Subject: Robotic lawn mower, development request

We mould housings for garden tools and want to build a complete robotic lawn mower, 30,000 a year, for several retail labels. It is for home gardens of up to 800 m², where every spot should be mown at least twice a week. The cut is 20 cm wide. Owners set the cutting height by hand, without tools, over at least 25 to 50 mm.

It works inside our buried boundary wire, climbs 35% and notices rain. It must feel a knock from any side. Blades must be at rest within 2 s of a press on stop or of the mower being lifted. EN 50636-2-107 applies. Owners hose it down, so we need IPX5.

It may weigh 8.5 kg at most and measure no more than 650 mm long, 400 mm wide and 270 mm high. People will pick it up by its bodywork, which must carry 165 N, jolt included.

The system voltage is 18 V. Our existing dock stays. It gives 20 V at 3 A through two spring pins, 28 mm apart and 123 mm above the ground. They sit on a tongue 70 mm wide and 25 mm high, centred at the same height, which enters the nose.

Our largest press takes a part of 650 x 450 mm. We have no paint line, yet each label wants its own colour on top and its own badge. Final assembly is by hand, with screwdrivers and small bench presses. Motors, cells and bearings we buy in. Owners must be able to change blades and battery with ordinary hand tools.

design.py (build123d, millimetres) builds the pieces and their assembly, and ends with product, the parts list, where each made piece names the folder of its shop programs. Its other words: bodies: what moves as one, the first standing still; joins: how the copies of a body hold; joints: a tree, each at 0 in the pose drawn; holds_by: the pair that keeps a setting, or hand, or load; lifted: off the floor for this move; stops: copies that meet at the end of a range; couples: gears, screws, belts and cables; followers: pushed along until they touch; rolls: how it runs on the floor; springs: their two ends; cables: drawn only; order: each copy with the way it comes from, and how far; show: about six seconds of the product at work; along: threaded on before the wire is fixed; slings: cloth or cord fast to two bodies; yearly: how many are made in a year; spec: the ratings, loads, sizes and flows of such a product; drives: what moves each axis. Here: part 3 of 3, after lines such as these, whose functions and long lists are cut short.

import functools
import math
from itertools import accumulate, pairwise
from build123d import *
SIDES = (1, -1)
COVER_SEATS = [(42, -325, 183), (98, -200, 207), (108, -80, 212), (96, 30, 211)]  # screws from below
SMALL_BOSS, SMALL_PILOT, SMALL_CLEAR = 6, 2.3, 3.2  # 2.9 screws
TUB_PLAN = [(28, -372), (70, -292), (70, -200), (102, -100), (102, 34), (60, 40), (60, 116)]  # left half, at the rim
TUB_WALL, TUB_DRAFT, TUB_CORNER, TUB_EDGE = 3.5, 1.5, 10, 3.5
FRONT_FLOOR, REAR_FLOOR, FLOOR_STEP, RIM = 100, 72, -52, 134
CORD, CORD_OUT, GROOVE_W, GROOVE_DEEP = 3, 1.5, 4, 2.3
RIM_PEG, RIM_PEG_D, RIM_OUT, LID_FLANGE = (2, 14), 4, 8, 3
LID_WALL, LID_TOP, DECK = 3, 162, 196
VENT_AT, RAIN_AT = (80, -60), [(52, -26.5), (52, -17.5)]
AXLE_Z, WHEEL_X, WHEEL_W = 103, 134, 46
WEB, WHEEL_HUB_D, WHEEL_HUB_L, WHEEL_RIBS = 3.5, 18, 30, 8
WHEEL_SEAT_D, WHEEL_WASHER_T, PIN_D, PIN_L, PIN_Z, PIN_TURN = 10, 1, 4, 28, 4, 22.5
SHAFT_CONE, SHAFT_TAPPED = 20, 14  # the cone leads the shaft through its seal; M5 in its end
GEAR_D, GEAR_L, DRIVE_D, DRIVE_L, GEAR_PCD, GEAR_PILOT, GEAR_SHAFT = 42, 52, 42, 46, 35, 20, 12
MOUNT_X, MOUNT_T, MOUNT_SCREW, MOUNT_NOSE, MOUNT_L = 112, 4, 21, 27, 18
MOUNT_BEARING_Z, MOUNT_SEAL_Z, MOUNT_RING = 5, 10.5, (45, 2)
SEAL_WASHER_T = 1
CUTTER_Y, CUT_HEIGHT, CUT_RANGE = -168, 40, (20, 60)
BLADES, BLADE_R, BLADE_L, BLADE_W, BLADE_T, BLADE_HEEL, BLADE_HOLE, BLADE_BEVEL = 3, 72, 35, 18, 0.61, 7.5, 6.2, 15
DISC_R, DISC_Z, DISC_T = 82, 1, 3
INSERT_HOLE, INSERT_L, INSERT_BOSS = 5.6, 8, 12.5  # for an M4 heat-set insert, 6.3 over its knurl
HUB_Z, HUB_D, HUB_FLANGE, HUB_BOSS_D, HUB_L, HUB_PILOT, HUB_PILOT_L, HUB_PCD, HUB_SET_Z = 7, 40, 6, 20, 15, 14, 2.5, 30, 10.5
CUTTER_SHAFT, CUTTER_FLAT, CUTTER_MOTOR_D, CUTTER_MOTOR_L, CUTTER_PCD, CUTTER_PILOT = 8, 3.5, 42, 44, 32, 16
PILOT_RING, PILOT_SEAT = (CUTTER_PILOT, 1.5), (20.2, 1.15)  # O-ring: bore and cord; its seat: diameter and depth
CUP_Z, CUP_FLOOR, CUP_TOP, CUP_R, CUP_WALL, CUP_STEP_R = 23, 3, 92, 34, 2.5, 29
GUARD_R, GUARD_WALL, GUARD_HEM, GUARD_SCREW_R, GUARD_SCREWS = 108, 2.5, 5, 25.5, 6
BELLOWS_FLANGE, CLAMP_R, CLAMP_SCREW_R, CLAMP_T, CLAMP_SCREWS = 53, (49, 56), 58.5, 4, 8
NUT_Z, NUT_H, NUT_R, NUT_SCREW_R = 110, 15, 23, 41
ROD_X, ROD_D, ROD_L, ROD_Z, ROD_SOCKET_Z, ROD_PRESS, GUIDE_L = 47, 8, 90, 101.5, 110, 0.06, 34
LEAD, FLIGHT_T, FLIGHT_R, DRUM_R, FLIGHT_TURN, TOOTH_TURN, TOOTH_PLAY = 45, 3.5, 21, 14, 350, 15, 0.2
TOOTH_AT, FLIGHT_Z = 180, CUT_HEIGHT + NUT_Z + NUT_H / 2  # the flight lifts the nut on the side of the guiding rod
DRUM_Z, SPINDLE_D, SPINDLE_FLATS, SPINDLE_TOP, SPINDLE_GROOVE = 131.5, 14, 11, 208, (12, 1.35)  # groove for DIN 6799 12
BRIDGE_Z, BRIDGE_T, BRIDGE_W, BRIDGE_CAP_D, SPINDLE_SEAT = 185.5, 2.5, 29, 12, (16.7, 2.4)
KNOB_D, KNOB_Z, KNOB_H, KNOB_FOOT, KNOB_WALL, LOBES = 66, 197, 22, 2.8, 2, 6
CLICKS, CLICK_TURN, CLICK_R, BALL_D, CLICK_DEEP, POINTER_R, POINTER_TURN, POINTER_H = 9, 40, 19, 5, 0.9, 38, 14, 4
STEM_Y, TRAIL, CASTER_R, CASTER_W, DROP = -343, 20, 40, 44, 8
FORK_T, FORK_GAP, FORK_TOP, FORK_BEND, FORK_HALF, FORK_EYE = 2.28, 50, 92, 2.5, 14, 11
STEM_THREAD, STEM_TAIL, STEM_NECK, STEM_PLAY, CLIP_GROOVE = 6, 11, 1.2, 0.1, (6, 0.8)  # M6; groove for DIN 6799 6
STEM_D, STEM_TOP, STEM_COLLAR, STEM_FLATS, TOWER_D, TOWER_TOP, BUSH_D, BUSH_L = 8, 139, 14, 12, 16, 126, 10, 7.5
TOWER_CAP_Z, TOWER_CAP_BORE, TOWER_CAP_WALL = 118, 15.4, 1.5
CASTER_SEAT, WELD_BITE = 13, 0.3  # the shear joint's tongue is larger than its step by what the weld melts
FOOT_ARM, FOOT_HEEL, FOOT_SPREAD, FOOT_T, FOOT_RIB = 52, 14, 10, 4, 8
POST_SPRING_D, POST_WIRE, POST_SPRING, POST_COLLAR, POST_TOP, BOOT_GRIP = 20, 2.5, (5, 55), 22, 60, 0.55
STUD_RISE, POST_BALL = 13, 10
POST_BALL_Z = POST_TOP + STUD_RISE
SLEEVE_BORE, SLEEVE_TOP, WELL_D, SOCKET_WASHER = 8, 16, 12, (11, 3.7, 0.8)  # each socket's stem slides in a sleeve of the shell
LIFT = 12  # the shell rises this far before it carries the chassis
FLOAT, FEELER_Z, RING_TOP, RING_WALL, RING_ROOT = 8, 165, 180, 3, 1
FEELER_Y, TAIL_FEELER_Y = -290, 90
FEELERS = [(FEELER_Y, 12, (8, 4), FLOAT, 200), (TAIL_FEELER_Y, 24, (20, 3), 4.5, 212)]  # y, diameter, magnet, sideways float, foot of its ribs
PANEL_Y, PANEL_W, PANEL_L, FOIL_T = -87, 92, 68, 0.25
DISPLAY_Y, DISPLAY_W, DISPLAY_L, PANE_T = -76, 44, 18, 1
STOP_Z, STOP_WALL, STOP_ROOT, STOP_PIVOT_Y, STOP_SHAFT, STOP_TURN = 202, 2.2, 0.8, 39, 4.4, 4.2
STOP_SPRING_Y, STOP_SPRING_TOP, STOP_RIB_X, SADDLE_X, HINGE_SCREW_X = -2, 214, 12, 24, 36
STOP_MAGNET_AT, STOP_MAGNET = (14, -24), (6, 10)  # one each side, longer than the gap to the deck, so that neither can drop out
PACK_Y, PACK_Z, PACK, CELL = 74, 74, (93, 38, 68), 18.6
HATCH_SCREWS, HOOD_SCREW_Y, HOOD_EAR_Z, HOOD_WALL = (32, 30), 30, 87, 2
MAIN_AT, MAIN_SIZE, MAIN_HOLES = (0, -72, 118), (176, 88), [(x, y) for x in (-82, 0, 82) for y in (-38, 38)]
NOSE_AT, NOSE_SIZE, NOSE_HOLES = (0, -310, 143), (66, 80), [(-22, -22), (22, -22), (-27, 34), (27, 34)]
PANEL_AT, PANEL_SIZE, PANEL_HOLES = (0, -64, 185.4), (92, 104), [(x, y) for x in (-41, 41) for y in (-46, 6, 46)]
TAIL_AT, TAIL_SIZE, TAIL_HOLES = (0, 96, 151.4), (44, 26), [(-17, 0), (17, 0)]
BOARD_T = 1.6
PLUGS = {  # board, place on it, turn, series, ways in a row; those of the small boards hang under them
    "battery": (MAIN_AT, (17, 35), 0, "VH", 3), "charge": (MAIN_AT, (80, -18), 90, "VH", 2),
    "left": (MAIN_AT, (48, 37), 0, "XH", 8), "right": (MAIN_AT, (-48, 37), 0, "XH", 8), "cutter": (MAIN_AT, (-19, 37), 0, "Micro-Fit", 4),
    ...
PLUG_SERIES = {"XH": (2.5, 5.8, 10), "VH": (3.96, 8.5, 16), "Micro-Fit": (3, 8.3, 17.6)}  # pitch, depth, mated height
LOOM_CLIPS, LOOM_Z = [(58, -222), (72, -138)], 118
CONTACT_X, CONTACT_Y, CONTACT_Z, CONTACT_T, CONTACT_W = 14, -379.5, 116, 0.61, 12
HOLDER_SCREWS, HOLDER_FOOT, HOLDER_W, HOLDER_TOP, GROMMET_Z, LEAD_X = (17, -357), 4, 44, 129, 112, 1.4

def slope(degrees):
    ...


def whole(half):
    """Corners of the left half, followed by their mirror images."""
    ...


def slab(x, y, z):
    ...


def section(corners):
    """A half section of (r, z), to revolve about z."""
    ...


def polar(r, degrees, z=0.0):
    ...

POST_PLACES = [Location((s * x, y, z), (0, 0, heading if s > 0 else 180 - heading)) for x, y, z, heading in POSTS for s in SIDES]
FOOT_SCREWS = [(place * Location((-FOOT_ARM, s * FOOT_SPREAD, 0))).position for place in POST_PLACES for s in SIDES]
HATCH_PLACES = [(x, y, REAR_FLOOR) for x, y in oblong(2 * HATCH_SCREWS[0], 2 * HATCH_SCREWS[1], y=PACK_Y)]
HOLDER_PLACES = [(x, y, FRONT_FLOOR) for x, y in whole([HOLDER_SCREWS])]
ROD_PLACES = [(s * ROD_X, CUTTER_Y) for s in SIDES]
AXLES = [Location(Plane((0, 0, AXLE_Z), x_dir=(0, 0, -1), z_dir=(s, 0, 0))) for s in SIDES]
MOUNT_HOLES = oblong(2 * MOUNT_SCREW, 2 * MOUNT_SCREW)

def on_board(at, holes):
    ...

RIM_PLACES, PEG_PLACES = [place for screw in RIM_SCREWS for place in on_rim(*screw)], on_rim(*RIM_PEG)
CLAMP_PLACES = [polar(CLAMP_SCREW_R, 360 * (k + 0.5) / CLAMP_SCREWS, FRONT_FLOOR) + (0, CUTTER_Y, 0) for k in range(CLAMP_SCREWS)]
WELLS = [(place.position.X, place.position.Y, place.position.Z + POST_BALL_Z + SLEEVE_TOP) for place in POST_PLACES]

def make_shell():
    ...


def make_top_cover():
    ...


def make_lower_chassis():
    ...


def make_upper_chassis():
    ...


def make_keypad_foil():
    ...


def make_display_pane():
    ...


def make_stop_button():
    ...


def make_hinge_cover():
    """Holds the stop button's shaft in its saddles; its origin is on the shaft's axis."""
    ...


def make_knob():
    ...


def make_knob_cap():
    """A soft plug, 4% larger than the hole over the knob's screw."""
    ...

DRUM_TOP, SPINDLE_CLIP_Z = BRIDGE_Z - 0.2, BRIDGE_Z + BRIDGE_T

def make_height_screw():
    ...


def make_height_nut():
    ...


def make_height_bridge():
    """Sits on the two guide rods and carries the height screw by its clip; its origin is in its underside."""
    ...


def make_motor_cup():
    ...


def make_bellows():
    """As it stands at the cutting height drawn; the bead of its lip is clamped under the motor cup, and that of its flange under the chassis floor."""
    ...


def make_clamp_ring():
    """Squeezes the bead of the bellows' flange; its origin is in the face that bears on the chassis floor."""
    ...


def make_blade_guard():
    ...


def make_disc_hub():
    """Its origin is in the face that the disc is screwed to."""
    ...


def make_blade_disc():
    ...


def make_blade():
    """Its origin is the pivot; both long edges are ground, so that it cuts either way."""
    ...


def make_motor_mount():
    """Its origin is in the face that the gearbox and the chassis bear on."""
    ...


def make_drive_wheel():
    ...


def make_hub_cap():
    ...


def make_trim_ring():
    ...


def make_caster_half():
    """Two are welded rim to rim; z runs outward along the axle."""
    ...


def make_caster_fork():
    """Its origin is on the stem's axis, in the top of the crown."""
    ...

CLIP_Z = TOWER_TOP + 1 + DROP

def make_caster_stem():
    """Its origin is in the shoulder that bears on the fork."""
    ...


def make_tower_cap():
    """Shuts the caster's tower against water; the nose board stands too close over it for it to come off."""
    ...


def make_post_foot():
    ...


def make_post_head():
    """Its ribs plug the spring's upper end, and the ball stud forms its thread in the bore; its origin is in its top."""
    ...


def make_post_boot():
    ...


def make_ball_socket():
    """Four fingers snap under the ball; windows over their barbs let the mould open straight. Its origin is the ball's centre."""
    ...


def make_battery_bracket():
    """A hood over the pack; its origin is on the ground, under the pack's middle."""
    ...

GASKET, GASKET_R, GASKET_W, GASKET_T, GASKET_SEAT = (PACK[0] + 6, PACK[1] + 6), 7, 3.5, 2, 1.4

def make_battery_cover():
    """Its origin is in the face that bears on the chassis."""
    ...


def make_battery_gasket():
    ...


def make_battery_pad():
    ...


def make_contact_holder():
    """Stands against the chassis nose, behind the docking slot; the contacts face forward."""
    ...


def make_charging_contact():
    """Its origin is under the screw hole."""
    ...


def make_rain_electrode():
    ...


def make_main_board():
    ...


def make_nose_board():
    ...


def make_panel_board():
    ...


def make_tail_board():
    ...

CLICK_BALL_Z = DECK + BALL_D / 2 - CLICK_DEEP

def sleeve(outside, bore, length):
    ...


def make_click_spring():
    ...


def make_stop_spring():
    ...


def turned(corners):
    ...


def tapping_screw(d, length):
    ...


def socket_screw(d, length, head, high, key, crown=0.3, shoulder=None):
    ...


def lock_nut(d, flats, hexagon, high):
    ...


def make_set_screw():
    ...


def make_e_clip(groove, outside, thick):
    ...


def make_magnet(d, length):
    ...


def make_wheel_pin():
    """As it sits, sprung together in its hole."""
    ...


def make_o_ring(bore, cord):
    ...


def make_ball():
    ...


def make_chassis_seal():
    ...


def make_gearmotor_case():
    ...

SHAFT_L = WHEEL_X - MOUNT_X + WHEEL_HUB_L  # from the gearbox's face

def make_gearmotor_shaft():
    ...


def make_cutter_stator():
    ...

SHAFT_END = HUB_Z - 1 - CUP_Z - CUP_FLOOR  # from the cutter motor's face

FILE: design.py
def make_cutter_rotor():
    r, end, shoulder = CUTTER_SHAFT / 2 - 0.01, SHAFT_END, SHAFT_END + 1 + HUB_L
    with BuildPart() as rotor:
        revolve(section([(0, end + 10), (2, end + 10), (2, end), (r - 0.5, end), (r, end + 0.5), (r, shoulder), (5, shoulder), (5, 36), (0, 36)]), Axis.Z)
        add(slab((-r, r), (-r, -CUTTER_FLAT), (end, shoulder - 1.5)), mode=Mode.SUBTRACT)
    return rotor.part


def make_battery_pack():
    """The ten cells in their sleeve, with the protection board on top"""
    with BuildPart() as pack:
        with BuildSketch():
            with GridLocations(CELL, CELL, 5, 2):
                Circle(CELL / 2 - 0.05)
            Rectangle(4 * CELL, 1.6 * CELL)
            Rectangle(4.6 * CELL, CELL)
        extrude(amount=PACK[2])
    return pack.part


def make_plug(series, ways):
    pitch, depth, high = PLUG_SERIES[series]
    with BuildPart() as plug:
        Box((ways + 1) * pitch, depth, 0.7 * high, align=(Align.CENTER, Align.CENTER, Align.MIN))
        Box(ways * pitch + 0.8, depth - 1.6, high, align=(Align.CENTER, Align.CENTER, Align.MIN))
    return plug.part


def make_grommet():
    with BuildPart() as grommet:
        revolve(section([(0, -5), (4.4, -5), (5, -TUB_WALL), (4.4, -TUB_WALL), (4.4, 0), (5.5, 0), (5.5, 1.5), (0, 1.5)]), Axis.Z)
        with Locations(*whole([(LEAD_X, 0)])):
            Cylinder(0.95, 12, mode=Mode.SUBTRACT)
    return grommet.part


def make_ring_terminal():
    with BuildPart() as terminal:
        with BuildSketch():
            Circle(2.9)
            with Locations((0, 4)):
                Rectangle(3, 8)
            Circle(SMALL_CLEAR / 2, mode=Mode.SUBTRACT)
        extrude(amount=0.7)
        with Locations((0, 6.2, 1.55)):
            Cylinder(1.5, 3.6, rotation=(90, 0, 0))
    return terminal.part


def make_rain_terminal():
    """Its slit lets it spring over the electrode."""
    with BuildPart() as terminal:
        revolve(section([(0, -9), (1.1, -9), (1.1, -5.5), (2, -4.5), (2, 0), (1.485, 0), (1.485, -4.2), (0, -4.2)]), Axis.Z)
        Box(5, 0.5, 8.4, mode=Mode.SUBTRACT)
    return terminal.part


def make_ball_stud():
    """DIN 71803 form C, ball 10, M6."""
    rise = STUD_RISE
    with BuildPart() as stud:
        revolve(section([(0, -12), (2.4, -12), (3, -11.4), (3, 0), (5.5, 0), (5.5, 2), (3, 3), (2.6, rise), (0, rise)]), Axis.Z)
        with BuildSketch(Plane.XY.offset(2)):
            RegularPolygon(4, 6, major_radius=False)
        extrude(amount=3)
        with Locations((0, 0, rise)):
            Sphere(POST_BALL / 2)
    return stud.part


# ---- Places

def at(x, y, z, turn=0.0):
    return Location((x, y, z), (0, 0, turn))


def from_below(x, y, z):
    return Location((x, y, z), (180, 0, 0))


def lifted(place, z):
    return place * Location((0, 0, z))


def plug_place(name):
    (x, y, z), (u, v), turn, *_ = PLUGS[name]
    return at(x + u, y + v, z + BOARD_T, turn) if PLUGS[name][0] == MAIN_AT else at(x + u, y + v, z, turn) * from_below(0, 0, 0)


def plug_top(name):
    return list(lifted(plug_place(name), PLUG_SERIES[PLUGS[name][3]][2]).position)


CUTTER = at(0, CUTTER_Y, CUT_HEIGHT)
MOUNTS = [lifted(axle, MOUNT_X) for axle in AXLES]
WHEELS = [lifted(axle, WHEEL_X) for axle in AXLES]
PIVOTS = [CUTTER * at(*polar(BLADE_R, a), a) for a in range(0, 360, 360 // BLADES)]
CASTER_AXLES = [Location((0, STEM_Y + TRAIL, CASTER_R), (0, 90 * s, 0)) for s in SIDES]
CONTACTS = [Location(Plane((s * CONTACT_X, CONTACT_Y, CONTACT_Z), x_dir=(0, -1, 0), z_dir=(0, 0, -1))) for s in SIDES]
CLICK_AT = (0, CUTTER_Y - CLICK_R)
BLADE_SHOULDER, HUB_WASHER_T = 1.2, 3
RECEPTACLE_Z = DECK - LID_WALL - 3.2
PACK_PLUG = Location((0, PACK_Y + 12, PACK_Z + PACK[2] + PLUG_SERIES["VH"][1] / 2), (90, 0, 0))
FORK_OUT = FORK_GAP / 2 + FORK_T
CORD_Z = RIM - GROOVE_DEEP + CORD / 2 - 0.35


def ring_of(place, r, count, start, z, below=False):
    return [place * (from_below if below else at)(*polar(r, start + 360 * k / count, z)) for k in range(count)]


if __name__ == "__main__":
    screw_13, small_9, small_8 = tapping_screw(3.5, 13), tapping_screw(2.9, 9.5), tapping_screw(2.9, 8)
    gear_screw, motor_screw, disc_screw = socket_screw(4, 10, 7, 4, 3), socket_screw(3, 10, 5.7, 1.65, 2, 1.2), socket_screw(4, 8, 7.6, 2.2, 2.5, 1.7)
    blade_screw = socket_screw(4, 7, 10, 2.5, 3, 1.5, (6, BLADE_SHOULDER))
    case, shaft, mount, wheel, cap, trim = make_gearmotor_case(), make_gearmotor_shaft(), make_motor_mount(), make_drive_wheel(), make_hub_cap(), make_trim_ring()
    axle_inner, axle_outer, caster_inner, caster_outer = sleeve(14.9, 12, 5), sleeve(21, 14.96, 5), sleeve(12.5, 8, 7), sleeve(22, 12.56, 7)

    lip_seal = turned([(11, 0), (11, 7), (9.5, 7), (9.5, 1.6), (7.5, 1.6), (7.5, 6), (6, 6), (6, 4.5), (6.5, 3), (6.5, 0)])
    mount_ring, cross_pin, rod = make_o_ring(*MOUNT_RING), make_wheel_pin(), turned([(0, 0), (3.5, 0), (4, 1), (4, ROD_L - 1), (3.5, ROD_L), (0, ROD_L)])
    bush = turned([(4.03, -1), (7.5, -1), (7.5, 0), (BUSH_D / 2 + 0.04, 0), (BUSH_D / 2 + 0.04, BUSH_L - 1), (4.03, BUSH_L - 1)])
    blade, half, spacer = make_blade(), make_caster_half(), sleeve(12, 8.2, FORK_GAP / 2 - CASTER_SEAT - 7)
    insert = sleeve(INSERT_HOLE + 0.06, 4, INSERT_L)
    foot, head, boot, socket, stud = make_post_foot(), make_post_head(), make_post_boot(), make_ball_socket(), make_ball_stud()
    socket_washer, wheel_screw = sleeve(*SOCKET_WASHER), socket_screw(5, 12, 9.5, 2.75, 3, 2.2)
    post_spring = sleeve(POST_SPRING_D, POST_SPRING_D - 2 * POST_WIRE, POST_SPRING[1] - POST_SPRING[0])
    stop_magnet, contact, terminal, electrode, pad = make_magnet(*STOP_MAGNET), make_charging_contact(), make_ring_terminal(), make_rain_electrode(), make_battery_pad()
    motor_plug, nose_plug, panel_plug, tail_plug = make_plug("XH", 8), make_plug("XH", 6), make_plug("XH", 9), make_plug("XH", 4)
    gear_seal, motor_seal, wheel_washer = sleeve(7, 4, SEAL_WASHER_T), sleeve(7.5, 3, SEAL_WASHER_T), sleeve(15, 5.3, WHEEL_WASHER_T)
    receptacle = make_rain_terminal()
    assembly = Compound(children=[
        Location() * make_lower_chassis(),  # Lower chassis-1
        Location() * make_upper_chassis(),  # Upper chassis-1
        at(0, 0, CORD_Z) * make_chassis_seal(),  # Chassis seal-1
        *[lifted(place, LID_FLANGE) * screw_13 for place in RIM_PLACES],  # Rim screw
        at(*VENT_AT, LID_TOP) * turned([(0, 0), (6, 0), (6, 0.3), (0, 0.3)]),  # Breather-1
        Location() * make_shell(),  # Shell-1
        Location() * make_top_cover(),  # Top cover-1
        *[from_below(x, y, z - 2.5) * screw_13 for x, y, z in whole(COVER_SEATS)],  # Cover screw
        at(0, FEELER_Y, FEELER_Z) * make_magnet(*FEELERS[0][2]),  # Magnet-1
        at(0, TAIL_FEELER_Y, FEELER_Z) * make_magnet(*FEELERS[1][2]),  # Tail magnet-1
        *[place * foot for place in POST_PLACES],  # Post foot
        *[from_below(p.X, p.Y, p.Z - FOOT_T) * screw_13 for p in FOOT_SCREWS],  # Foot screw
        *[lifted(place, POST_SPRING[0]) * post_spring for place in POST_PLACES],  # Post spring
        *[place * boot for place in POST_PLACES],  # Post boot
        *[lifted(place, POST_TOP) * head for place in POST_PLACES],  # Post head
        *[lifted(place, POST_TOP) * stud for place in POST_PLACES],  # Ball stud
        *[lifted(place, POST_BALL_Z) * socket for place in POST_PLACES],  # Ball socket
        *[at(x, y, z + LIFT) * socket_washer for x, y, z in WELLS],  # Socket washer
        *[at(x, y, z + LIFT + SOCKET_WASHER[2]) * screw_13 for x, y, z in WELLS],  # Socket screw
        *[place * case for place in MOUNTS],  # Gearmotor
        *[place * shaft for place in MOUNTS],  # Gearmotor shaft
        *[place * mount for place in MOUNTS],  # Motor mount
        *[hole * gear_seal for place in MOUNTS for hole in ring_of(place, GEAR_PCD / 2, 4, 0, MOUNT_T)],  # Gearbox seal
        *[hole * gear_screw for place in MOUNTS for hole in ring_of(place, GEAR_PCD / 2, 4, 0, MOUNT_T + SEAL_WASHER_T)],  # Gearbox screw
        *[place * at(x, y, MOUNT_T) * screw_13 for place in MOUNTS for x, y in MOUNT_HOLES],  # Mount screw
        *[lifted(place, 0.75) * mount_ring for place in MOUNTS],  # Mount O-ring
        *[lifted(place, MOUNT_BEARING_Z) * axle_inner for place in MOUNTS],  # Axle bearing inner ring
        *[lifted(place, MOUNT_BEARING_Z) * axle_outer for place in MOUNTS],  # Axle bearing outer ring
        *[lifted(place, MOUNT_SEAL_Z) * lip_seal for place in MOUNTS],  # Axle seal
        *[lifted(place, WHEEL_HUB_L) * wheel_washer for place in WHEELS],  # Wheel washer
        *[lifted(place, WHEEL_HUB_L + WHEEL_WASHER_T) * wheel_screw for place in WHEELS],  # Wheel screw
        *[place * wheel for place in WHEELS],  # Drive wheel
        *[place * at(0, 0, PIN_Z, PIN_TURN) * Location((-PIN_L / 2, 0, 0), (0, 90, 0)) * cross_pin for place in WHEELS],  # Wheel pin
        *[place * cap for place in WHEELS],  # Hub cap
        *[lifted(place, WHEEL_W - 2.5) * trim for place in WHEELS],  # Trim ring
        *[at(x, y, ROD_Z) * rod for x, y in ROD_PLACES],  # Guide rod
        CUTTER * make_motor_cup(),  # Motor cup-1
        lifted(CUTTER, NUT_Z) * make_height_nut(),  # Height nut-1
        *[place * screw_13 for place in ring_of(CUTTER, NUT_SCREW_R, 4, 45, NUT_Z + 3)],  # Nut screw
        lifted(CUTTER, CUP_Z + CUP_FLOOR) * make_cutter_stator(),  # Cutter motor-1
        lifted(CUTTER, CUP_Z + CUP_FLOOR) * make_cutter_rotor(),  # Cutter rotor-1
        lifted(CUTTER, CUP_Z + CUP_FLOOR - PILOT_SEAT[1] / 2) * make_o_ring(*PILOT_RING),  # Pilot O-ring-1
        *[place * motor_seal for place in ring_of(CUTTER, CUTTER_PCD / 2, 4, 45, CUP_Z, True)],  # Motor seal
        *[place * motor_screw for place in ring_of(CUTTER, CUTTER_PCD / 2, 4, 45, CUP_Z - SEAL_WASHER_T, True)],  # Motor screw
        CUTTER * make_bellows(),  # Bellows-1
        at(0, CUTTER_Y, FRONT_FLOOR) * make_clamp_ring(),  # Clamp ring-1
        *[from_below(p.X, p.Y, p.Z - CLAMP_T) * screw_13 for p in CLAMP_PLACES],  # Clamp screw
        CUTTER * make_blade_guard(),  # Blade guard-1
        *[place * screw_13 for place in ring_of(CUTTER, GUARD_SCREW_R, GUARD_SCREWS, 30, CUP_Z - GUARD_WALL, True)],  # Guard screw
        lifted(CUTTER, HUB_Z) * make_disc_hub(),  # Disc hub-1
        CUTTER * Location((0, -CUTTER_FLAT - 6, HUB_Z + HUB_SET_Z), (90, 0, 0)) * make_set_screw(),  # Hub set screw-1
        CUTTER * from_below(0, 0, HUB_Z - HUB_PILOT_L) * sleeve(12, 4.3, HUB_WASHER_T),  # Hub washer-1
        CUTTER * from_below(0, 0, HUB_Z - HUB_PILOT_L - HUB_WASHER_T) * socket_screw(4, 12, 7.6, 2.2, 2.5, 1.7),  # Hub screw-1
        CUTTER * make_blade_disc(),  # Blade disc-1
        *[place * disc_screw for place in ring_of(CUTTER, HUB_PCD / 2, 4, 45, HUB_Z - DISC_T, True)],  # Disc screw
        *[lifted(place, DISC_Z) * insert for place in PIVOTS],  # Blade insert
        *[lifted(place, DISC_Z - BLADE_SHOULDER) * blade for place in PIVOTS],  # Blade
        *[place * from_below(0, 0, DISC_Z - BLADE_SHOULDER) * blade_screw for place in PIVOTS],  # Blade screw
        at(0, CUTTER_Y, 0) * make_height_screw(),  # Height screw-1
        at(0, CUTTER_Y, BRIDGE_Z) * make_height_bridge(),  # Height bridge-1
        at(0, CUTTER_Y, SPINDLE_CLIP_Z) * make_e_clip(SPINDLE_GROOVE[0], 23, 1.3),  # Spindle clip-1
        at(0, CUTTER_Y, DECK - SPINDLE_SEAT[1] / 2) * make_o_ring(SPINDLE_D, 1.8),  # Spindle O-ring-1
        at(0, CUTTER_Y, KNOB_Z) * make_knob(),  # Knob-1
        at(0, CUTTER_Y, SPINDLE_TOP + 2.5) * screw_13,  # Knob screw-1
        at(0, CUTTER_Y, KNOB_Z + KNOB_H - 6) * make_knob_cap(),  # Knob cap-1
        at(*CLICK_AT, CLICK_BALL_Z) * make_ball(),  # Click ball-1
        at(*CLICK_AT, CLICK_BALL_Z + 1.75) * make_click_spring(),  # Click spring-1
        Location() * make_stop_button(),  # Stop button-1
        *[at(x, y, STOP_Z) * stop_magnet for x, y in whole([STOP_MAGNET_AT])],  # Stop magnet
        at(0, STOP_SPRING_Y, DECK) * make_stop_spring(),  # Stop spring-1
        at(0, STOP_PIVOT_Y, STOP_Z) * make_hinge_cover(),  # Hinge cover-1
        *[at(s * HINGE_SCREW_X, STOP_PIVOT_Y, STOP_Z + 3.5) * small_9 for s in SIDES],  # Hinge screw
        at(0, PANEL_Y, DECK - FOIL_T) * make_keypad_foil(),  # Keypad foil-1
        at(0, DISPLAY_Y, DECK - FOIL_T - PANE_T) * make_display_pane(),  # Display pane-1
        *[at(x, y, DECK) * electrode for x, y in RAIN_AT],  # Rain electrode
        *[at(x, y, RECEPTACLE_Z) * receptacle for x, y in RAIN_AT],  # Rain terminal
        at(*PANEL_AT) * make_panel_board(),  # Panel board-1
        *[from_below(x, y, PANEL_AT[2]) * small_8 for x, y in on_board(PANEL_AT, PANEL_HOLES)],  # Panel screw
        at(*TAIL_AT) * make_tail_board(),  # Tail board-1
        *[from_below(x, y, TAIL_AT[2]) * small_8 for x, y in on_board(TAIL_AT, TAIL_HOLES)],  # Tail screw
        at(*MAIN_AT) * make_main_board(),  # Main board-1
        at(*NOSE_AT) * make_nose_board(),  # Nose board-1
        *[at(x, y, place[2] + BOARD_T) * small_9 for place, holes in ((MAIN_AT, MAIN_HOLES), (NOSE_AT, NOSE_HOLES)) for x, y in on_board(place, holes)],  # Board screw
        plug_place("battery") * make_plug("VH", 3),  # Battery plug-1
        plug_place("charge") * make_plug("VH", 2),  # Charge plug-1
        *[plug_place(name) * motor_plug for name in ("left", "right")],  # Motor plug
        plug_place("cutter") * make_plug("Micro-Fit", 4),  # Cutter plug-1
        *[plug_place(name) * nose_plug for name in ("nose", "nose board")],  # Nose plug
        *[plug_place(name) * panel_plug for name in ("panel", "panel board")],  # Panel plug
        *[plug_place(name) * tail_plug for name in ("tail", "tail board")],  # Tail plug
        plug_place("rain") * make_plug("XH", 2),  # Rain plug-1
        at(0, PACK_Y, PACK_Z) * make_battery_pack(),  # Battery pack-1
        PACK_PLUG * make_plug("VH", 3),  # Pack plug-1
        at(0, PACK_Y, 0) * make_battery_bracket(),  # Battery bracket-1
        *[at(0, PACK_Y + s * HOOD_SCREW_Y, HOOD_EAR_Z + 3) * screw_13 for s in SIDES],  # Bracket screw
        *[at(s * 29, PACK_Y, PACK_Z + PACK[2] - 1) * pad for s in SIDES],  # Battery pad
        at(0, PACK_Y, REAR_FLOOR) * make_battery_cover(),  # Battery cover-1
        at(0, PACK_Y, REAR_FLOOR - GASKET_SEAT) * make_battery_gasket(),  # Battery gasket-1
        *[from_below(x, y, z - 3.2) * screw_13 for x, y, z in HATCH_PLACES],  # Hatch screw
        Location() * make_contact_holder(),  # Contact holder-1
        *[from_below(x, y, z - HOLDER_FOOT) * screw_13 for x, y, z in HOLDER_PLACES],  # Holder screw
        *[place * contact for place in CONTACTS],  # Charging contact
        *[place * at(0, 0, CONTACT_T, turn) * terminal for place, turn in zip(CONTACTS, (0, 180))],  # Ring terminal
        *[lifted(place, CONTACT_T + 0.7) * small_9 for place in CONTACTS],  # Contact screw
        Location((0, TUB_PLAN[0][1] + slope(TUB_DRAFT) * (RIM - GROMMET_Z), GROMMET_Z), (90, 0, 0)) * make_grommet(),  # Grommet-1
        at(0, STEM_Y, FRONT_FLOOR) * bush,  # Stem bush-1
        from_below(0, STEM_Y, TOWER_TOP) * bush,  # Stem bush-2
        at(0, STEM_Y, FORK_TOP) * make_caster_stem(),  # Caster stem-1
        at(0, STEM_Y, CLIP_Z) * make_e_clip(CLIP_GROOVE[0], 12, 0.7),  # Stem clip-1
        at(0, STEM_Y, TOWER_CAP_Z) * make_tower_cap(),  # Tower cap-1
        at(0, STEM_Y, STEM_TOP - 2) * make_magnet(6, 2),  # Lift magnet-1
        at(0, STEM_Y, FORK_TOP) * make_caster_fork(),  # Caster fork-1
        from_below(0, STEM_Y, FORK_TOP - FORK_T) * lock_nut(6, 10, 5.2, 7),  # Stem nut-1
        *[place * half for place in CASTER_AXLES],  # Caster half
        *[lifted(place, CASTER_SEAT) * caster_inner for place in CASTER_AXLES],  # Caster bearing inner ring
        *[lifted(place, CASTER_SEAT) * caster_outer for place in CASTER_AXLES],  # Caster bearing outer ring
        lifted(CASTER_AXLES[0], -CASTER_SEAT) * sleeve(12, 8.2, 2 * CASTER_SEAT),  # Middle spacer-1
        *[lifted(place, CASTER_SEAT + 7) * spacer for place in CASTER_AXLES],  # Side spacer
        lifted(CASTER_AXLES[0], FORK_OUT) * socket_screw(8, 65, 13, 8, 6, 0.7),  # Caster axle-1
        lifted(CASTER_AXLES[1], FORK_OUT) * lock_nut(8, 13, 6.8, 9.2),  # Axle nut-1
    ])


# ---- Product

BLACK, GREY, RED = "#262628 plastic", "#a3b2b9 plastic", "#d21f2e plastic"
UP, DOWN, LEFT, RIGHT, AHEAD, BEHIND = [0, 0, 1], [0, 0, -1], [1, 0, 0], [-1, 0, 0], [0, -1, 0], [0, 1, 0]
GEARMOTOR = "brushless planetary gear motor 42 mm, 18 V 18 W, 169:1, 28 rpm, 2.5 N m, with Hall sensors"
CUTTER_MOTOR = "brushless motor 42 mm, 18 V 50 W, 2500 rpm, 0.18 N m, with Hall sensors and two sealed bearings"
CASTER_BEARING = "ball bearing 608-2RS, 8 x 22 x 7, sealed on both sides"
KNOB_TURN = CLICK_TURN * (CLICKS - 1) / 2


def made(folder, material, finish, **more):
    return {"folder": folder, "material": material, "finish": finish, **more}


def bought(name, material, finish, grams, **more):
    return {"bought": name, "material": material, "finish": finish, "grams": grams, **more}


def tapped(d, pitch, start, end):
    return {"male": False, "d": d, "pitch": pitch, "from": list(start), "to": list(end)}


def copies(name, count, first=1):
    return [f"{name}-{k}" for k in range(first, first + count)]


def put(names, way=None, travel=40, **more):
    step = {"put": [names] if isinstance(names, str) else names, **more}
    return {**step, "from": way, "travel": travel} if way else step


def group(name, steps, way, travel):
    return [{"group": name, "steps": steps}, put(f"@{name}", way, travel)]


def drive_steps(k, out):
    inward = [-v for v in out]
    return group(f"drive {k}", [
        put(f"Motor mount-{k}"),
        put([f"Axle bearing outer ring-{k}", f"Axle bearing inner ring-{k}"], out, 20),
        put(f"Mount O-ring-{k}", inward, 10),
        put([f"Gearmotor-{k}", f"Gearmotor shaft-{k}"], inward, 60),  # a sleeve backs the inner ring through the seal's empty seat
        put(copies("Gearbox seal", 4, 4 * k - 3), out, 20),
        put(copies("Gearbox screw", 4, 4 * k - 3), out, 25),
        put(f"Axle seal-{k}", out, 50),  # greased, over the shaft's cone
        put(f"Wheel pin-{k}", list((WHEELS[k - 1] * Location(polar(1, PIN_TURN))).position - WHEELS[k - 1].position), PIN_L),  # under a press, on the bench
    ], out, 120) + [put(copies("Mount screw", 4, 4 * k - 3), out, 25)]


def wheel_steps(k, out):
    return [put(f"Drive wheel-{k}", out, 50), put(f"Wheel washer-{k}", out, 20), put(f"Wheel screw-{k}", out, 30), put(f"Hub cap-{k}", out, 30), put(f"Trim ring-{k}", out, 10)]


def post_steps(k):
    head = group(f"post head {k}", [put(f"Post head-{k}"), put(f"Ball stud-{k}", UP, 20)], UP, 35)
    return group(f"post {k}", [put(f"Post foot-{k}"), put(f"Post spring-{k}", UP, 20), *head, put(f"Post boot-{k}", UP, 90)], DOWN, 100)


def cable(d, colour, *through):
    return {"d": d, "finish": f"{colour} rubber", "through": [[p[0], list(p[1]), p[2]] if isinstance(p[0], str) else ["chassis", list(p[0]), p[1]] for p in through]}


def loom(side):
    return [((side * x, y, LOOM_Z), BEHIND) for x, y in LOOM_CLIPS]


def post_point(k, z):
    return list(lifted(POST_PLACES[k], z).position)


MAIN_PLUGS = ["Battery plug-1", "Charge plug-1", *copies("Motor plug", 2), "Cutter plug-1", "Nose plug-1", "Panel plug-1"]

product = {
    "name": "Robotic lawn mower, 20 cm cut",
    "yearly": 30000,
    "pieces": {
        "Shell": made("shell", "ASA", BLACK),
        "Top cover": made("top_cover", "ASA", GREY),
        "Lower chassis": made("lower_chassis", "PP-GF30", BLACK),
        "Upper chassis": made("upper_chassis", "PC-ABS", BLACK),
        "Keypad foil": made("keypad_foil", "PET", "#565c66 plastic", flexible=True),
        "Display pane": made("display_pane", "PC", "clear"),
        "Stop button": made("stop_button", "ASA", RED),
        "Hinge cover": made("hinge_cover", "ASA", BLACK),
        "Stop spring": made("stop_spring", "stainless steel 304", "stainless steel"),
        "Knob": made("knob", "ASA", RED),
        "Knob cap": made("knob_cap", "TPE", RED),
        "Click spring": made("click_spring", "stainless steel 304", "stainless steel"),
        "Height screw": made("height_screw", "acetal (POM)", "white plastic"),
        "Height nut": made("height_nut", "PA6-GF30", BLACK),
        "Height bridge": made("height_bridge", "PA6-GF30", BLACK),
        "Motor cup": made("motor_cup", "PA6-GF30", BLACK),
        "Bellows": made("bellows", "rubber EPDM", "black rubber"),
        "Clamp ring": made("clamp_ring", "PA6-GF30", BLACK),
        "Blade guard": made("blade_guard", "PP", BLACK),
        "Disc hub": made("disc_hub", "aluminium 6061-T6", "aluminium", threads=[*(tapped(4, 0.7, polar(HUB_PCD / 2, a), polar(HUB_PCD / 2, a, HUB_FLANGE)) for a in range(45, 360, 90)), tapped(4, 0.7, (0, -HUB_BOSS_D / 2, HUB_SET_Z), (0, -CUTTER_FLAT, HUB_SET_Z))]),
        "Blade disc": made("blade_disc", "PA6-GF30", BLACK),
        "Blade": made("blade", "stainless steel 420", "stainless steel"),
        "Motor mount": made("motor_mount", "PA6-GF30", BLACK),
        "Drive wheel": made("drive_wheel", "PP", "#1b1b1c plastic"),
        "Hub cap": made("hub_cap", "ASA", BLACK),
        "Trim ring": made("trim_ring", "ASA", GREY),
        "Caster half": made("caster_half", "PP", "#1b1b1c plastic"),
        "Caster fork": made("caster_fork", "steel DC01", "zinc steel"),
        "Caster stem": made("caster_stem", "stainless steel 304", "stainless steel", threads=[{"male": True, "d": STEM_THREAD, "pitch": 1, "from": [0, 0, -FORK_T], "to": [0, 0, -STEM_TAIL]}]),
        "Tower cap": made("tower_cap", "rubber EPDM", "black rubber"),
        "Post foot": made("post_foot", "PA6-GF30", BLACK),
        "Post head": made("post_head", "acetal (POM)", BLACK),
        "Post boot": made("post_boot", "rubber EPDM", "black rubber"),
        "Ball socket": made("ball_socket", "acetal (POM)", BLACK),
        "Battery bracket": made("battery_bracket", "ABS V0", BLACK),
        "Battery cover": made("battery_cover", "PP-GF30", BLACK),
        "Battery gasket": made("battery_gasket", "foam", "black foam"),
        "Battery pad": made("battery_pad", "foam", "black foam"),
        "Contact holder": made("contact_holder", "PA6-GF30", BLACK),
        "Charging contact": made("charging_contact", "phosphor bronze", "nickel"),
        "Rain electrode": made("rain_electrode", "stainless steel 304", "stainless steel"),
        "Main board": made("main_board", "FR4", "green plastic"),
        "Nose board": made("nose_board", "FR4", "green plastic"),
        "Panel board": made("panel_board", "FR4", "green plastic"),
        "Tail board": made("tail_board", "FR4", "green plastic"),
        "Gearmotor": bought(GEARMOTOR, "steel", "zinc steel", 590, threads=[tapped(4, 0.7, polar(GEAR_PCD / 2, a), polar(GEAR_PCD / 2, a, -9)) for a in range(0, 360, 90)]),
        "Gearmotor shaft": bought(GEARMOTOR, "steel", "stainless steel", 55, threads=[tapped(5, 0.8, (0, 0, SHAFT_L), (0, 0, SHAFT_L - SHAFT_TAPPED))]),
        "Cutter motor": bought(CUTTER_MOTOR, "steel", "aluminium", 310, threads=[tapped(3, 0.5, polar(CUTTER_PCD / 2, a), polar(CUTTER_PCD / 2, a, 7)) for a in range(45, 360, 90)]),
        "Cutter rotor": bought(CUTTER_MOTOR, "steel", "stainless steel", 30, threads=[tapped(4, 0.7, (0, 0, SHAFT_END), (0, 0, SHAFT_END + 10))]),
        "Battery pack": bought("lithium-ion battery pack 18 V (20 V peak) 5 Ah 90 Wh, ten 18650 cells 5S2P, with protection board and thermistor", "lithium cells", "#2f6fd0 plastic", 530),
        "Chassis seal": bought("silicone sealing cord 3 mm, 40 Shore A, spliced ring", "silicone", "grey rubber", 11),
        "Breather": bought("self-adhesive vent membrane 12 mm, on a polyester carrier", "PET", "white plastic", 0.1),
        "Axle seal": bought("rotary shaft seal 12 x 22 x 7, type A, nbr, with a stainless spring", "rubber", "black rubber", 4.1),  # its lip faces the wheel
        "Wheel pin": bought("slotted spring pin ISO 8752 4 x 28, stainless", "stainless steel 420", "stainless steel", 1.7),
        "Stem bush": bought("flanged plain bush 8 x 10 x 7.5, flange 15, acetal, bore 8.03 to 8.08 once pressed into 10 H7", "acetal (POM)", "dark grey plastic", 0.5),
        "Grommet": bought("sealing grommet for two 2 mm leads, for an 8 mm hole in a 3.5 mm wall, epdm", "rubber", "black rubber", 0.5),
        "Gearbox seal": bought("bonded seal M4, 4.5 x 7 x 1, stainless with a nitrile lip", "stainless steel 304", "stainless steel", 0.2),
        "Motor seal": bought("bonded seal M3, 3.6 x 7.5 x 1, stainless with a nitrile lip", "stainless steel 304", "stainless steel", 0.25),
        "Hub washer": bought("thick washer 4.3 x 12 x 3, stainless", "stainless steel 304", "stainless steel", 2.3),
        "Wheel washer": bought("large washer ISO7093 M5, 15 x 1, stainless", "stainless steel 304", "stainless steel", 1.2),
        "Socket washer": bought("large washer ISO7093 M3.5, 11 x 0.8, stainless", "stainless steel 304", "stainless steel", 0.5),
        "Post spring": bought("close-wound spring 2.5 x 20 x 50, stainless, 40 N initial tension", "stainless steel 304", "stainless steel", 43),
        "Blade insert": bought("heat-set insert M4 x 8, brass, 6.3 over its knurl, for a 5.6 hole", "brass", "brass", 1.1, threads=[tapped(4, 0.7, (0, 0, 0), (0, 0, INSERT_L))]),
        "Ball stud": bought("ball stud DIN 71803 C10 M6, stainless", "stainless steel 304", "stainless steel", 9, threads=[{"male": True, "d": 6, "pitch": -1, "from": [0, 0, 0], "to": [0, 0, -12]}]),
        "Blade screw": bought("blade shoulder screw M4 x 7, shoulder 6 x 1.2, stainless, with locking patch", "stainless steel 304", "stainless steel", 2, threads=[{"male": True, "d": 4, "pitch": 0.7, "from": [0, 0, -BLADE_SHOULDER], "to": [0, 0, -7]}]),
        "Caster bearing inner ring": bought(CASTER_BEARING, "bearing steel 100Cr6", "steel", 4),
        "Caster bearing outer ring": bought(CASTER_BEARING, "bearing steel 100Cr6", "steel", 8),
        "Middle spacer": bought("round spacer 8.2 x 12 x 26, aluminium", "aluminium", "aluminium", 4.2),
        "Side spacer": bought("round spacer 8.2 x 12 x 5, aluminium", "aluminium", "aluminium", 0.8),
        "Ring terminal": bought("bare ring terminal 1 mm2, M3", "copper", "tin", 0.4),
        "Rain terminal": bought("sprung crimp receptacle for a 3 mm pin, 0.5 mm2", "brass", "tin", 0.4),
        "Pack plug": bought("JST VH 3-way side-entry header with latching plug, 10 A", "PA6", "white plastic", 2),
        "Cutter plug": bought("Micro-Fit 3.0 8-way header with latching plug, 5 A", "PA6", "black plastic", 2.2),
        "Battery plug": bought("JST VH 3-way header with latching plug, 10 A", "PA6", "white plastic", 2),
        "Charge plug": bought("JST VH 2-way header with latching plug, 10 A", "PA6", "white plastic", 1.5),
        "Motor plug": bought("JST XH 8-way header with keyed plug, 3 A", "PA6", "white plastic", 1.5),
        "Panel plug": bought("JST XH 9-way header with keyed plug, 3 A", "PA6", "white plastic", 1.7),
        "Tail plug": bought("JST XH 4-way header with keyed plug, 3 A", "PA6", "white plastic", 0.8),
        "Nose plug": bought("JST XH 6-way header with keyed plug, 3 A", "PA6", "white plastic", 1.1),
        "Rain plug": bought("JST XH 2-way header with keyed plug, 3 A", "PA6", "white plastic", 0.5),
        **{name: {"bought": size, "finish": "stainless steel"} for size, names in {  # machine screws without a lock nut have a locking patch
            "TAPPING 3.5x13": ("Rim screw", "Cover screw", "Foot screw", "Mount screw", "Nut screw", "Guard screw", "Knob screw", "Hatch screw", "Holder screw", "Bracket screw", "Clamp screw", "Socket screw"),
            "TAPPING 2.9x9.5": ("Hinge screw", "Board screw", "Contact screw"),
            "TAPPING 2.9x8": ("Panel screw", "Tail screw"),
            "ISO4762 M4x10": ("Gearbox screw",),
            "ISO4762 M8x65": ("Caster axle",),
            "ISO7380 M3x10": ("Motor screw",),
            "ISO7380 M4x12": ("Hub screw",),
            "ISO7380 M4x8": ("Disc screw",),
            "ISO4026 M4x6": ("Hub set screw",),
            "ISO7040 M6": ("Stem nut",),
            "ISO7040 M8": ("Axle nut",),
            "ISO7380 M5x12": ("Wheel screw",),
            "ISO2338 8x90": ("Guide rod",),
            "DIN6799 6": ("Stem clip",),
            "DIN6799 12": ("Spindle clip",),
            "BALL 5": ("Click ball",),
        }.items() for name in names},
        **{name: {"bought": size} for size, names in {
            "BEARING 6801": ("Axle bearing inner ring", "Axle bearing outer ring"),
            "ORING 45x2": ("Mount O-ring",),
            "ORING 16x1.5": ("Pilot O-ring",),
            "ORING 14x1.8": ("Spindle O-ring",),
            "MAGNET 8x4": ("Magnet",),
            "MAGNET 20x3": ("Tail magnet",),
            "MAGNET 6x10": ("Stop magnet",),
            "MAGNET 6x2": ("Lift magnet",),
        }.items() for name in names},
    },
    "bodies": {
        "chassis": ["Lower chassis-1"],
        **{f"{side} wheel": [f"{name}-{k}" for name in ("Gearmotor shaft", "Axle bearing inner ring", "Wheel washer", "Wheel screw", "Drive wheel", "Wheel pin", "Hub cap", "Trim ring")] for k, side in ((1, "left"), (2, "right"))},
        "knob": ["Knob-1", "Knob cap-1", "Knob screw-1", "Height screw-1", "Spindle clip-1", "Click spring-1"],
        "click ball": ["Click ball-1"],
        "carrier": ["Motor cup-1", "Bellows-1", "Height nut-1", "Cutter motor-1", "Pilot O-ring-1", "Blade guard-1", *copies("Nut screw", 4), *copies("Motor seal", 4), *copies("Motor screw", 4), *copies("Guard screw", GUARD_SCREWS)],
        "disc": ["Cutter rotor-1", "Disc hub-1", "Hub set screw-1", "Hub washer-1", "Hub screw-1", "Blade disc-1", *copies("Disc screw", 4), *copies("Blade insert", BLADES), *copies("Blade screw", BLADES)],
        **{f"blade {k}": [f"Blade-{k}"] for k in (1, 2, 3)},
        "caster": ["Caster stem-1", "Stem clip-1", "Lift magnet-1", "Caster fork-1", "Stem nut-1", "Caster axle-1", "Axle nut-1", "Middle spacer-1", *copies("Side spacer", 2), *copies("Caster bearing inner ring", 2)],
        "caster wheel": [*copies("Caster half", 2), *copies("Caster bearing outer ring", 2)],
        "stop button": ["Stop button-1", *copies("Stop magnet", 2)],
        "post heads": [copy for name in ("Post head", "Ball stud", "Ball socket", "Socket washer", "Socket screw") for copy in copies(name, 4)],
        "shell": ["Shell-1", "Top cover-1", "Magnet-1", "Tail magnet-1", *copies("Cover screw", 8)],
    },

    "joins": [
        # rods, bushes, outer rings and the tower's cap are also shut in along their axes, so none hangs on its fit alone
        *([f"{name}-{k}", "Lower chassis-1", "press"] for name in ("Guide rod", "Stem bush") for k in (1, 2)),
        *([f"{a}-{k}", f"{b}-{k}", how] for k in (1, 2) for a, b, how in (
            ("Axle bearing outer ring", "Motor mount", "press"), ("Axle seal", "Motor mount", "press"), ("Wheel pin", "Gearmotor shaft", "press"),
            ("Axle bearing inner ring", "Gearmotor shaft", "press"),  # a push fit by hand
            ("Hub cap", "Drive wheel", "snap"), ("Trim ring", "Hub cap", "glue"), ("Caster bearing outer ring", "Caster half", "press"))),
        ["Tower cap-1", "Lower chassis-1", "press"], ["Knob cap-1", "Knob-1", "press"], ["Grommet-1", "Lower chassis-1", "snap"],
        ["Caster half-1", "Caster half-2", "weld"],  # by ultrasound
        *([f"Blade insert-{k}", "Blade disc-1", "press"] for k in (1, 2, 3)),  # knurled, and melted in
        *([f"Ball stud-{k}", f"Ball socket-{k}", "snap"] for k in (1, 2, 3, 4)),
        *([f"Post spring-{k}", f"Post foot-{k}", "press"] for k in (1, 2, 3, 4)),  # four coils of each end are screwed over the spigots of foot and head
        *([f"Post boot-{k}", f"Post foot-{k}", "press"] for k in (1, 2, 3, 4)),  # stretched over the collars of foot and head
        ["Magnet-1", "Shell-1", "glue"], ["Tail magnet-1", "Shell-1", "glue"], *([name, "Stop button-1", "glue"] for name in copies("Stop magnet", 2)), ["Lift magnet-1", "Caster stem-1", "glue"],
        ["Stem clip-1", "Caster stem-1", "snap"], ["Spindle clip-1", "Height screw-1", "snap"], *(["Height bridge-1", name, "press"] for name in copies("Guide rod", 2)),
        *([name, "Upper chassis-1", "glue"] for name in ("Keypad foil-1", "Display pane-1", "Breather-1", *copies("Rain electrode", 2))),  # the glue also seals
        *([f"Rain terminal-{k}", f"Rain electrode-{k}", "press"] for k in (1, 2)),  # pushed on by hand
        *([name, "Battery bracket-1", "glue"] for name in copies("Battery pad", 2)),
        # only the headers are soldered, the pack's on its protection board; the plugs pull out
        *([name, "Main board-1", "solder"] for name in MAIN_PLUGS),
        ["Nose plug-2", "Nose board-1", "solder"], ["Panel plug-2", "Panel board-1", "solder"], ["Rain plug-1", "Panel board-1", "solder"], ["Pack plug-1", "Battery pack-1", "solder"],
        ["Tail plug-1", "Panel board-1", "solder"], ["Tail plug-2", "Tail board-1", "solder"],
    ],
    "joints": [
        {"name": "left wheel", "type": "hinge", "on": "chassis", "moves": "left wheel", "at": [MOUNT_X, 0, AXLE_Z], "axis": LEFT},
        {"name": "right wheel", "type": "hinge", "on": "chassis", "moves": "right wheel", "at": [-MOUNT_X, 0, AXLE_Z], "axis": LEFT},
        {"name": "knob", "type": "hinge", "on": "chassis", "moves": "knob", "at": [0, CUTTER_Y, DECK], "axis": UP, "range": [-KNOB_TURN, KNOB_TURN], "holds_by": ["Click ball-1", "Upper chassis-1"]},
        {"name": "click", "type": "slide", "on": "knob", "moves": "click ball", "at": [*CLICK_AT, CLICK_BALL_Z], "axis": UP, "range": [0, CLICK_DEEP]},
        {"name": "height", "type": "slide", "on": "chassis", "moves": "carrier", "at": [-ROD_X, CUTTER_Y, CUT_HEIGHT + NUT_Z], "axis": UP, "range": [h - CUT_HEIGHT for h in CUT_RANGE]},
        {"name": "disc", "type": "hinge", "on": "carrier", "moves": "disc", "at": [0, CUTTER_Y, CUT_HEIGHT + CUP_Z], "axis": UP},
        *({"name": f"blade {k + 1}", "type": "hinge", "on": "disc", "moves": f"blade {k + 1}", "at": list(place.position), "axis": UP} for k, place in enumerate(PIVOTS)),
        # the floor holds the stem up against its bush; it drops by its weight when the mower is lifted
        {"name": "caster", "type": "turn-slide", "on": "chassis", "moves": "caster", "at": [0, STEM_Y, FRONT_FLOOR], "axis": UP, "range": [-DROP, 0], "lifted": True, "holds_by": "load"},
        {"name": "caster wheel", "type": "hinge", "on": "caster", "moves": "caster wheel", "at": [0, STEM_Y + TRAIL, CASTER_R], "axis": LEFT},
        {"name": "stop", "type": "hinge", "on": "chassis", "moves": "stop button", "at": [0, STOP_PIVOT_Y, STOP_Z], "axis": LEFT, "range": [0, STOP_TURN]},
        # the four springs guide the shell's float, which the two rings end lengthwise, sideways and in yaw
        {"name": "bump", "type": "slide", "on": "chassis", "moves": "post heads", "at": post_point(0, POST_TOP), "axis": BEHIND, "range": [-FLOAT, FLOAT]},
        # the shell rests on the sockets by its weight, and rises when the mower is taken by it
        {"name": "lift", "type": "slide", "on": "post heads", "moves": "shell", "at": list(WELLS[0]), "axis": UP, "range": [0, LIFT], "holds_by": "hand"},
    ],
    "stops": [
        *({"joint": "knob", "at": s * KNOB_TURN, "between": ["Knob-1", "Upper chassis-1"]} for s in SIDES),
        *({"joint": "stop", "at": end, "between": ["Stop button-1", "Upper chassis-1"]} for end in (0, STOP_TURN)),
        *({"joint": "bump", "at": s * FLOAT, "between": ["Shell-1", "Upper chassis-1"]} for s in SIDES),
        {"joint": "lift", "at": 0, "between": ["Shell-1", "Ball socket-1"]},
        {"joint": "lift", "at": LIFT, "between": ["Shell-1", "Socket washer-1"]},
        {"joint": "caster.slide", "at": 0, "between": ["Caster stem-1", "Stem bush-1"]},
        {"joint": "caster.slide", "at": -DROP, "between": ["Stem clip-1", "Stem bush-2"]},
    ],
    "couples": [{"follows": "height", "drive": "knob", "ratio": -LEAD / 360, "between": ["Height nut-1", "Height screw-1"]}],
    "followers": [{"joint": "click", "between": ["Click ball-1", "Upper chassis-1"], "toward": -1}],
    "springs": [
        {"copy": "Click spring-1", "from": ["click ball", [*CLICK_AT, CLICK_BALL_Z + 1.75]], "to": ["knob", [*CLICK_AT, KNOB_Z + KNOB_H - 3]]},
        {"copy": "Stop spring-1", "from": ["chassis", [0, STOP_SPRING_Y, DECK]], "to": ["stop button", [0, STOP_SPRING_Y, STOP_SPRING_TOP]]},
        # the posts' springs work by bending
        *({"copy": f"Post spring-{k + 1}", "from": ["chassis", post_point(k, POST_SPRING[0])], "to": ["post heads", post_point(k, POST_SPRING[1])]} for k in range(4)),
    ],
    # the bellows and the boots are rubber, and fold between two bodies; they stop nothing
    "slings": [["Bellows-1", "chassis", "carrier"], *([f"Post boot-{k}", "chassis", "post heads"] for k in (1, 2, 3, 4))],
    "rolls": {"along": AHEAD, "wheels": [["left wheel", "Drive wheel-1"], ["right wheel", "Drive wheel-2"], ["caster wheel", "Caster half-1", "Caster half-2"]]},
    "drives": [
        *({"joint": f"{side} wheel", "by": [f"Gearmotor-{k}", f"Gearmotor shaft-{k}"], "rated": 2.5, "peak": 4.5, "speed": 168} for k, side in ((1, "left"), (2, "right"))),
        {"joint": "disc", "by": ["Cutter motor-1", "Cutter rotor-1"], "rated": 0.18, "peak": 0.3, "speed": 15000},
    ],
    # Rails: the pack gives 18 V (20 V peak), 7.5 A fused, through the main switch, a MOSFET that the power key closes and the controller holds;
    #   switched off, nothing draws from the pack. The dock charges it at 3 A through the nose contacts, a 4 A fuse, a metered shunt, a diode and
    #   a switch, across which 150 ohm wake a flat pack. A step-down converter makes 5 V 1 A from pack or dock, and a regulator 3.3 V 0.5 A from that.
    # Left and right gearmotor: L6235 drivers U1 and U2, 1 A rated, 2 A peak; phases, Hall supply and Hall lines in one 8-core lead each.
    #   The controller's wake line enables these drivers and the cutter's, so that a parked mower's motors get no current.
    # Cutter motor: MCT8316Z driver U3, 2.8 A rated, 4.5 A peak, through relay K1; an 8-core lead with a loop for the 40 mm of height.
    # No motor has a brake: the wheels' drivers short their windings, and K1, when it drops, parts the cutter from its driver and lays it on two resistors.
    # Stop button: two magnets, each with its own Hall sensor and window comparator on the panel board; either channel clears the RUN latch, which
    #   brakes the wheels and drops K1 until the power key is pressed again.
    # Lift: the caster drops from a Hall sensor on the nose board, or the shell rises from one on the tail board; either drops K1, and latches it off.
    # Bump: the same two boards read the shell's front and rear magnet, so that a knock on nose, side or tail is felt.
    # Keys, display and rain electrodes: panel board, 9-core loom. Boundary coils: nose board, 6-core loom. Tail board: 4-core lead to the panel board.
    # Tilt sensor and sounder: on the main board. Each magnet is set with the pole that raises its sensor's output.
    "cables": [
        # the pack's lead is long enough to follow it out of the hatch, and the panel's to lay the lid aside
        cable(4, "red", (lifted(PACK_PLUG, PLUG_SERIES["VH"][2]).position, AHEAD), ((-4, 46, 156), [-0.4, -0.8, 0.4]), ((-26, 22, 172), [-0.3, -0.9, 0.2]), ((-6, -2, 178), LEFT), ((12, 20, 176), BEHIND),
              ((27, 38, 174), LEFT), ((43, 20, 170), AHEAD), ((28, -16, 162), [-0.5, -0.8, -0.3]), (plug_top("battery"), DOWN)),
        *(cable(4.5, "yellow", ((s * (MOUNT_X - GEAR_L - DRIVE_L), s * 9, AXLE_Z), [-s, 0, 0]), ((-s, s * 9, 119), UP), ((s * 14, s * 7 - 5, 144), [s * 0.8, -0.4, 0.4]), ((s * 37, -19, 149), [s * 0.57, -0.82, 0]), (plug_top(name), DOWN))
          for s, name in ((1, "left"), (-1, "right"))),
        cable(4.5, "blue", ("carrier", (0, CUTTER_Y + 18, CUT_HEIGHT + CUP_Z + CUP_FLOOR + CUTTER_MOTOR_L), UP), ("carrier", (0, CUTTER_Y + 42, CUT_HEIGHT + CUP_TOP + 10), BEHIND), ((14, -78, 166), BEHIND), (plug_top("cutter"), DOWN)),
        *(cable(2, colour, ((s * (CONTACT_X - 8), CONTACT_Y, CONTACT_Z - 2.2), [-s, 0, 0]), ((s * LEAD_X, TUB_PLAN[0][1] - 1.5, GROMMET_Z), BEHIND), ((s * LEAD_X, TUB_PLAN[0][1] + 6, GROMMET_Z), BEHIND),
                ((14 + s, -352, GROMMET_Z + 4 + s), [0.7, 0.7, 0]), ((38, -326, LOOM_Z + s), [0.4, 0.9, 0]),
                *(((x, y, z + s * 1.1), way) for (x, y, z), way in loom(1)), ((78 + s, -106, 147), BEHIND), (Vector(plug_top("charge")) + (0, 2 * s, 0), DOWN)) for s, colour in ((1, "red"), (-1, "black"))),
        cable(4.4, "grey", (plug_top("nose board"), DOWN), ((-22, -263, LOOM_Z + 1), [-0.7, 0.7, 0]), ((-48, -244, LOOM_Z), [-0.6, 0.8, 0]), *loom(-1), ((-62, -121, 142), [0.6, 0.7, 0.3]), (plug_top("nose"), DOWN)),
        cable(4.8, "grey", (plug_top("panel board"), DOWN), ((-25, -64, 158), AHEAD), ((-37, -106, 166), RIGHT), ((-53, -80, 168), BEHIND), ((-55, -24, 157), [-0.2, 0.9, -0.3]), ((-72, -6, 151), RIGHT),
              ((-87, -28, 150), [0.2, -1, 0]), (plug_top("panel"), DOWN)),
        cable(3.7, "grey", (plug_top("tail board"), DOWN), ((-14, 104, 127), RIGHT), ((-40, 103, 140), UP), ((-40, 89, 153), AHEAD), ((-40, 30, 153), AHEAD), ((-39, -20, 158), AHEAD), (plug_top("tail"), UP)),
        *(cable(1.4, "white", ((x, y, RECEPTACLE_Z - 9), DOWN), ((40, y - 6, 165), [-0.8, -0.6, 0]), (Vector(plug_top("rain")) + (0, (y + 22) / 4, 0), UP)) for x, y in RAIN_AT),
    ],
    "order": [
        put("Lower chassis-1"),
        put(copies("Guide rod", 2), UP, 30),
        put("Stem bush-1", DOWN, 15), put("Stem bush-2", UP, 15), put("Grommet-1", AHEAD, 10),
        *group("cutter", [
            put("Motor cup-1"),
            put("Pilot O-ring-1", UP, 90),
            put(["Cutter motor-1", "Cutter rotor-1"], UP, 120),
            put(copies("Motor seal", 4), DOWN, 10),
            put(copies("Motor screw", 4), DOWN, 15),
            put("Disc hub-1", DOWN, 25),
            put("Hub washer-1", DOWN, 5), put("Hub screw-1", DOWN, 15),
            put("Hub set screw-1", AHEAD, 12),
            put("Height nut-1", UP, 30),
            put(copies("Nut screw", 4), UP, 25),
            put("Height screw-1", UP, 40, lead=LEAD, at=[0, CUTTER_Y, FLIGHT_Z]),
            put("Height bridge-1", UP, 30), put("Spindle clip-1", RIGHT, 20),
        ], UP, 160),
        *(step for k in (1, 2, 3, 4) for step in post_steps(k)),
        put(copies("Foot screw", 8), DOWN, 20),
        put("Bellows-1", DOWN, 70),
        put("Clamp ring-1", DOWN, 60), put(copies("Clamp screw", CLAMP_SCREWS), DOWN, 20),
        put("Blade guard-1", DOWN, 30),
        put(copies("Guard screw", GUARD_SCREWS), DOWN, 20),
        *drive_steps(1, LEFT), *drive_steps(2, RIGHT),
        *group("contacts", [put("Contact holder-1"), put(copies("Charging contact", 2), DOWN, 30), put(copies("Ring terminal", 2), DOWN, 25), put(copies("Contact screw", 2), DOWN, 30)], DOWN, 40),
        put(copies("Holder screw", 2), DOWN, 20),
        *group("caster", [
            put("Caster fork-1"), put("Caster stem-1", UP, 20), put("Stem nut-1", DOWN, 15), put("Lift magnet-1", UP, 5),
            *group("caster wheel", [
                put("Caster half-1"), put("Caster half-2", RIGHT, 10),
                put(["Caster bearing outer ring-1", "Caster bearing inner ring-1"], LEFT, 15),
                put("Middle spacer-1", RIGHT, 45),
                put(["Caster bearing outer ring-2", "Caster bearing inner ring-2"], RIGHT, 15),
                put("Side spacer-1", LEFT, 10), put("Side spacer-2", RIGHT, 10),
            ], DOWN, 70),
            put("Caster axle-1", LEFT, 75), put("Axle nut-1", RIGHT, 15),
        ], DOWN, 60),
        put("Stem clip-1", RIGHT, 12), put("Tower cap-1", UP, 25),
        *group("main board", [put("Main board-1"), put(MAIN_PLUGS, UP, 10)], UP, 40),
        *group("nose board", [put("Nose board-1"), put("Nose plug-2", DOWN, 10)], UP, 20),
        put(copies("Board screw", 10), UP, 20),
        *group("bracket", [put("Battery bracket-1"), put(copies("Battery pad", 2), DOWN, 70)], UP, 70),
        put(copies("Bracket screw", 2), UP, 70),
        put("Chassis seal-1", UP, 10),
        *group("deck", [
            put("Upper chassis-1"),
            put(copies("Rain electrode", 2), UP, 15), put(copies("Rain terminal", 2), DOWN, 10), put("Breather-1", UP, 5), put("Display pane-1", UP, 5), put("Keypad foil-1", UP, 5),
            *group("panel board", [put("Panel board-1"), put(["Panel plug-2", "Rain plug-1", "Tail plug-1"], DOWN, 10)], DOWN, 70),
            put(copies("Panel screw", 6), DOWN, 15),
            *group("tail board", [put("Tail board-1"), put("Tail plug-2", DOWN, 10)], DOWN, 30),
            put(copies("Tail screw", 2), DOWN, 15),
            put("Stop spring-1", UP, 20),
            *group("stop button", [put("Stop button-1"), put(copies("Stop magnet", 2), DOWN, 15)], UP, 30),
            put("Hinge cover-1", UP, 15), put(copies("Hinge screw", 2), UP, 15),
        ], UP, 90),
        put(copies("Rim screw", 16), UP, 20),
        put("Spindle O-ring-1", UP, 20),
        *group("knob", [put("Knob-1"), put("Click spring-1", DOWN, 25), put("Click ball-1", DOWN, 10)], UP, 25),
        put("Knob screw-1", UP, 25), put("Knob cap-1", UP, 10),
        *group("pack", [put("Battery pack-1"), put("Pack plug-1", UP, 10)], DOWN, 90),
        *group("hatch", [put("Battery cover-1"), put("Battery gasket-1", UP, 15)], DOWN, 20),
        put(copies("Hatch screw", 4), DOWN, 20),
        *wheel_steps(1, LEFT), *wheel_steps(2, RIGHT),
        *group("disc", [put("Blade disc-1"), put(copies("Blade insert", BLADES), DOWN, 10), put(copies("Blade", BLADES), DOWN, 10), put(copies("Blade screw", BLADES), DOWN, 15)], DOWN, 25),
        put(copies("Disc screw", 4), DOWN, 15),
        *group("shell", [
            put("Shell-1"), put(copies("Ball socket", 4), DOWN, 25), put(copies("Socket washer", 4), UP, 40), put(copies("Socket screw", 4), UP, 55), put(["Magnet-1", "Tail magnet-1"], DOWN, 10),
            put("Top cover-1", UP, 60), put(copies("Cover screw", 8), DOWN, 20),
        ], UP, 190),
    ],
    "show": [
        {"move": {"knob": 120}, "seconds": 1},
        {"move": {"roll": 400, "disc": -2160}, "seconds": 2.5, "steady": True},
        {"move": {"bump": FLOAT}, "seconds": 0.3},
        {"move": {"roll": 250, "bump": 0, "disc": -3240, "caster.turn": 180}, "seconds": 1.2},
        {"move": {"stop": STOP_TURN, "disc": -3600}, "seconds": 0.5},
        {"move": {"stop": 0, "knob": -40}, "seconds": 1},
    ],
    # the load is the chassis hanging from the shell in a jolt of 3 g
    "spec": {"size": [362, 567, 238], "grams": 7500, "volts": 18, "ip": 5, "loads": [{"joint": "lift", "newtons": 165}]},
}
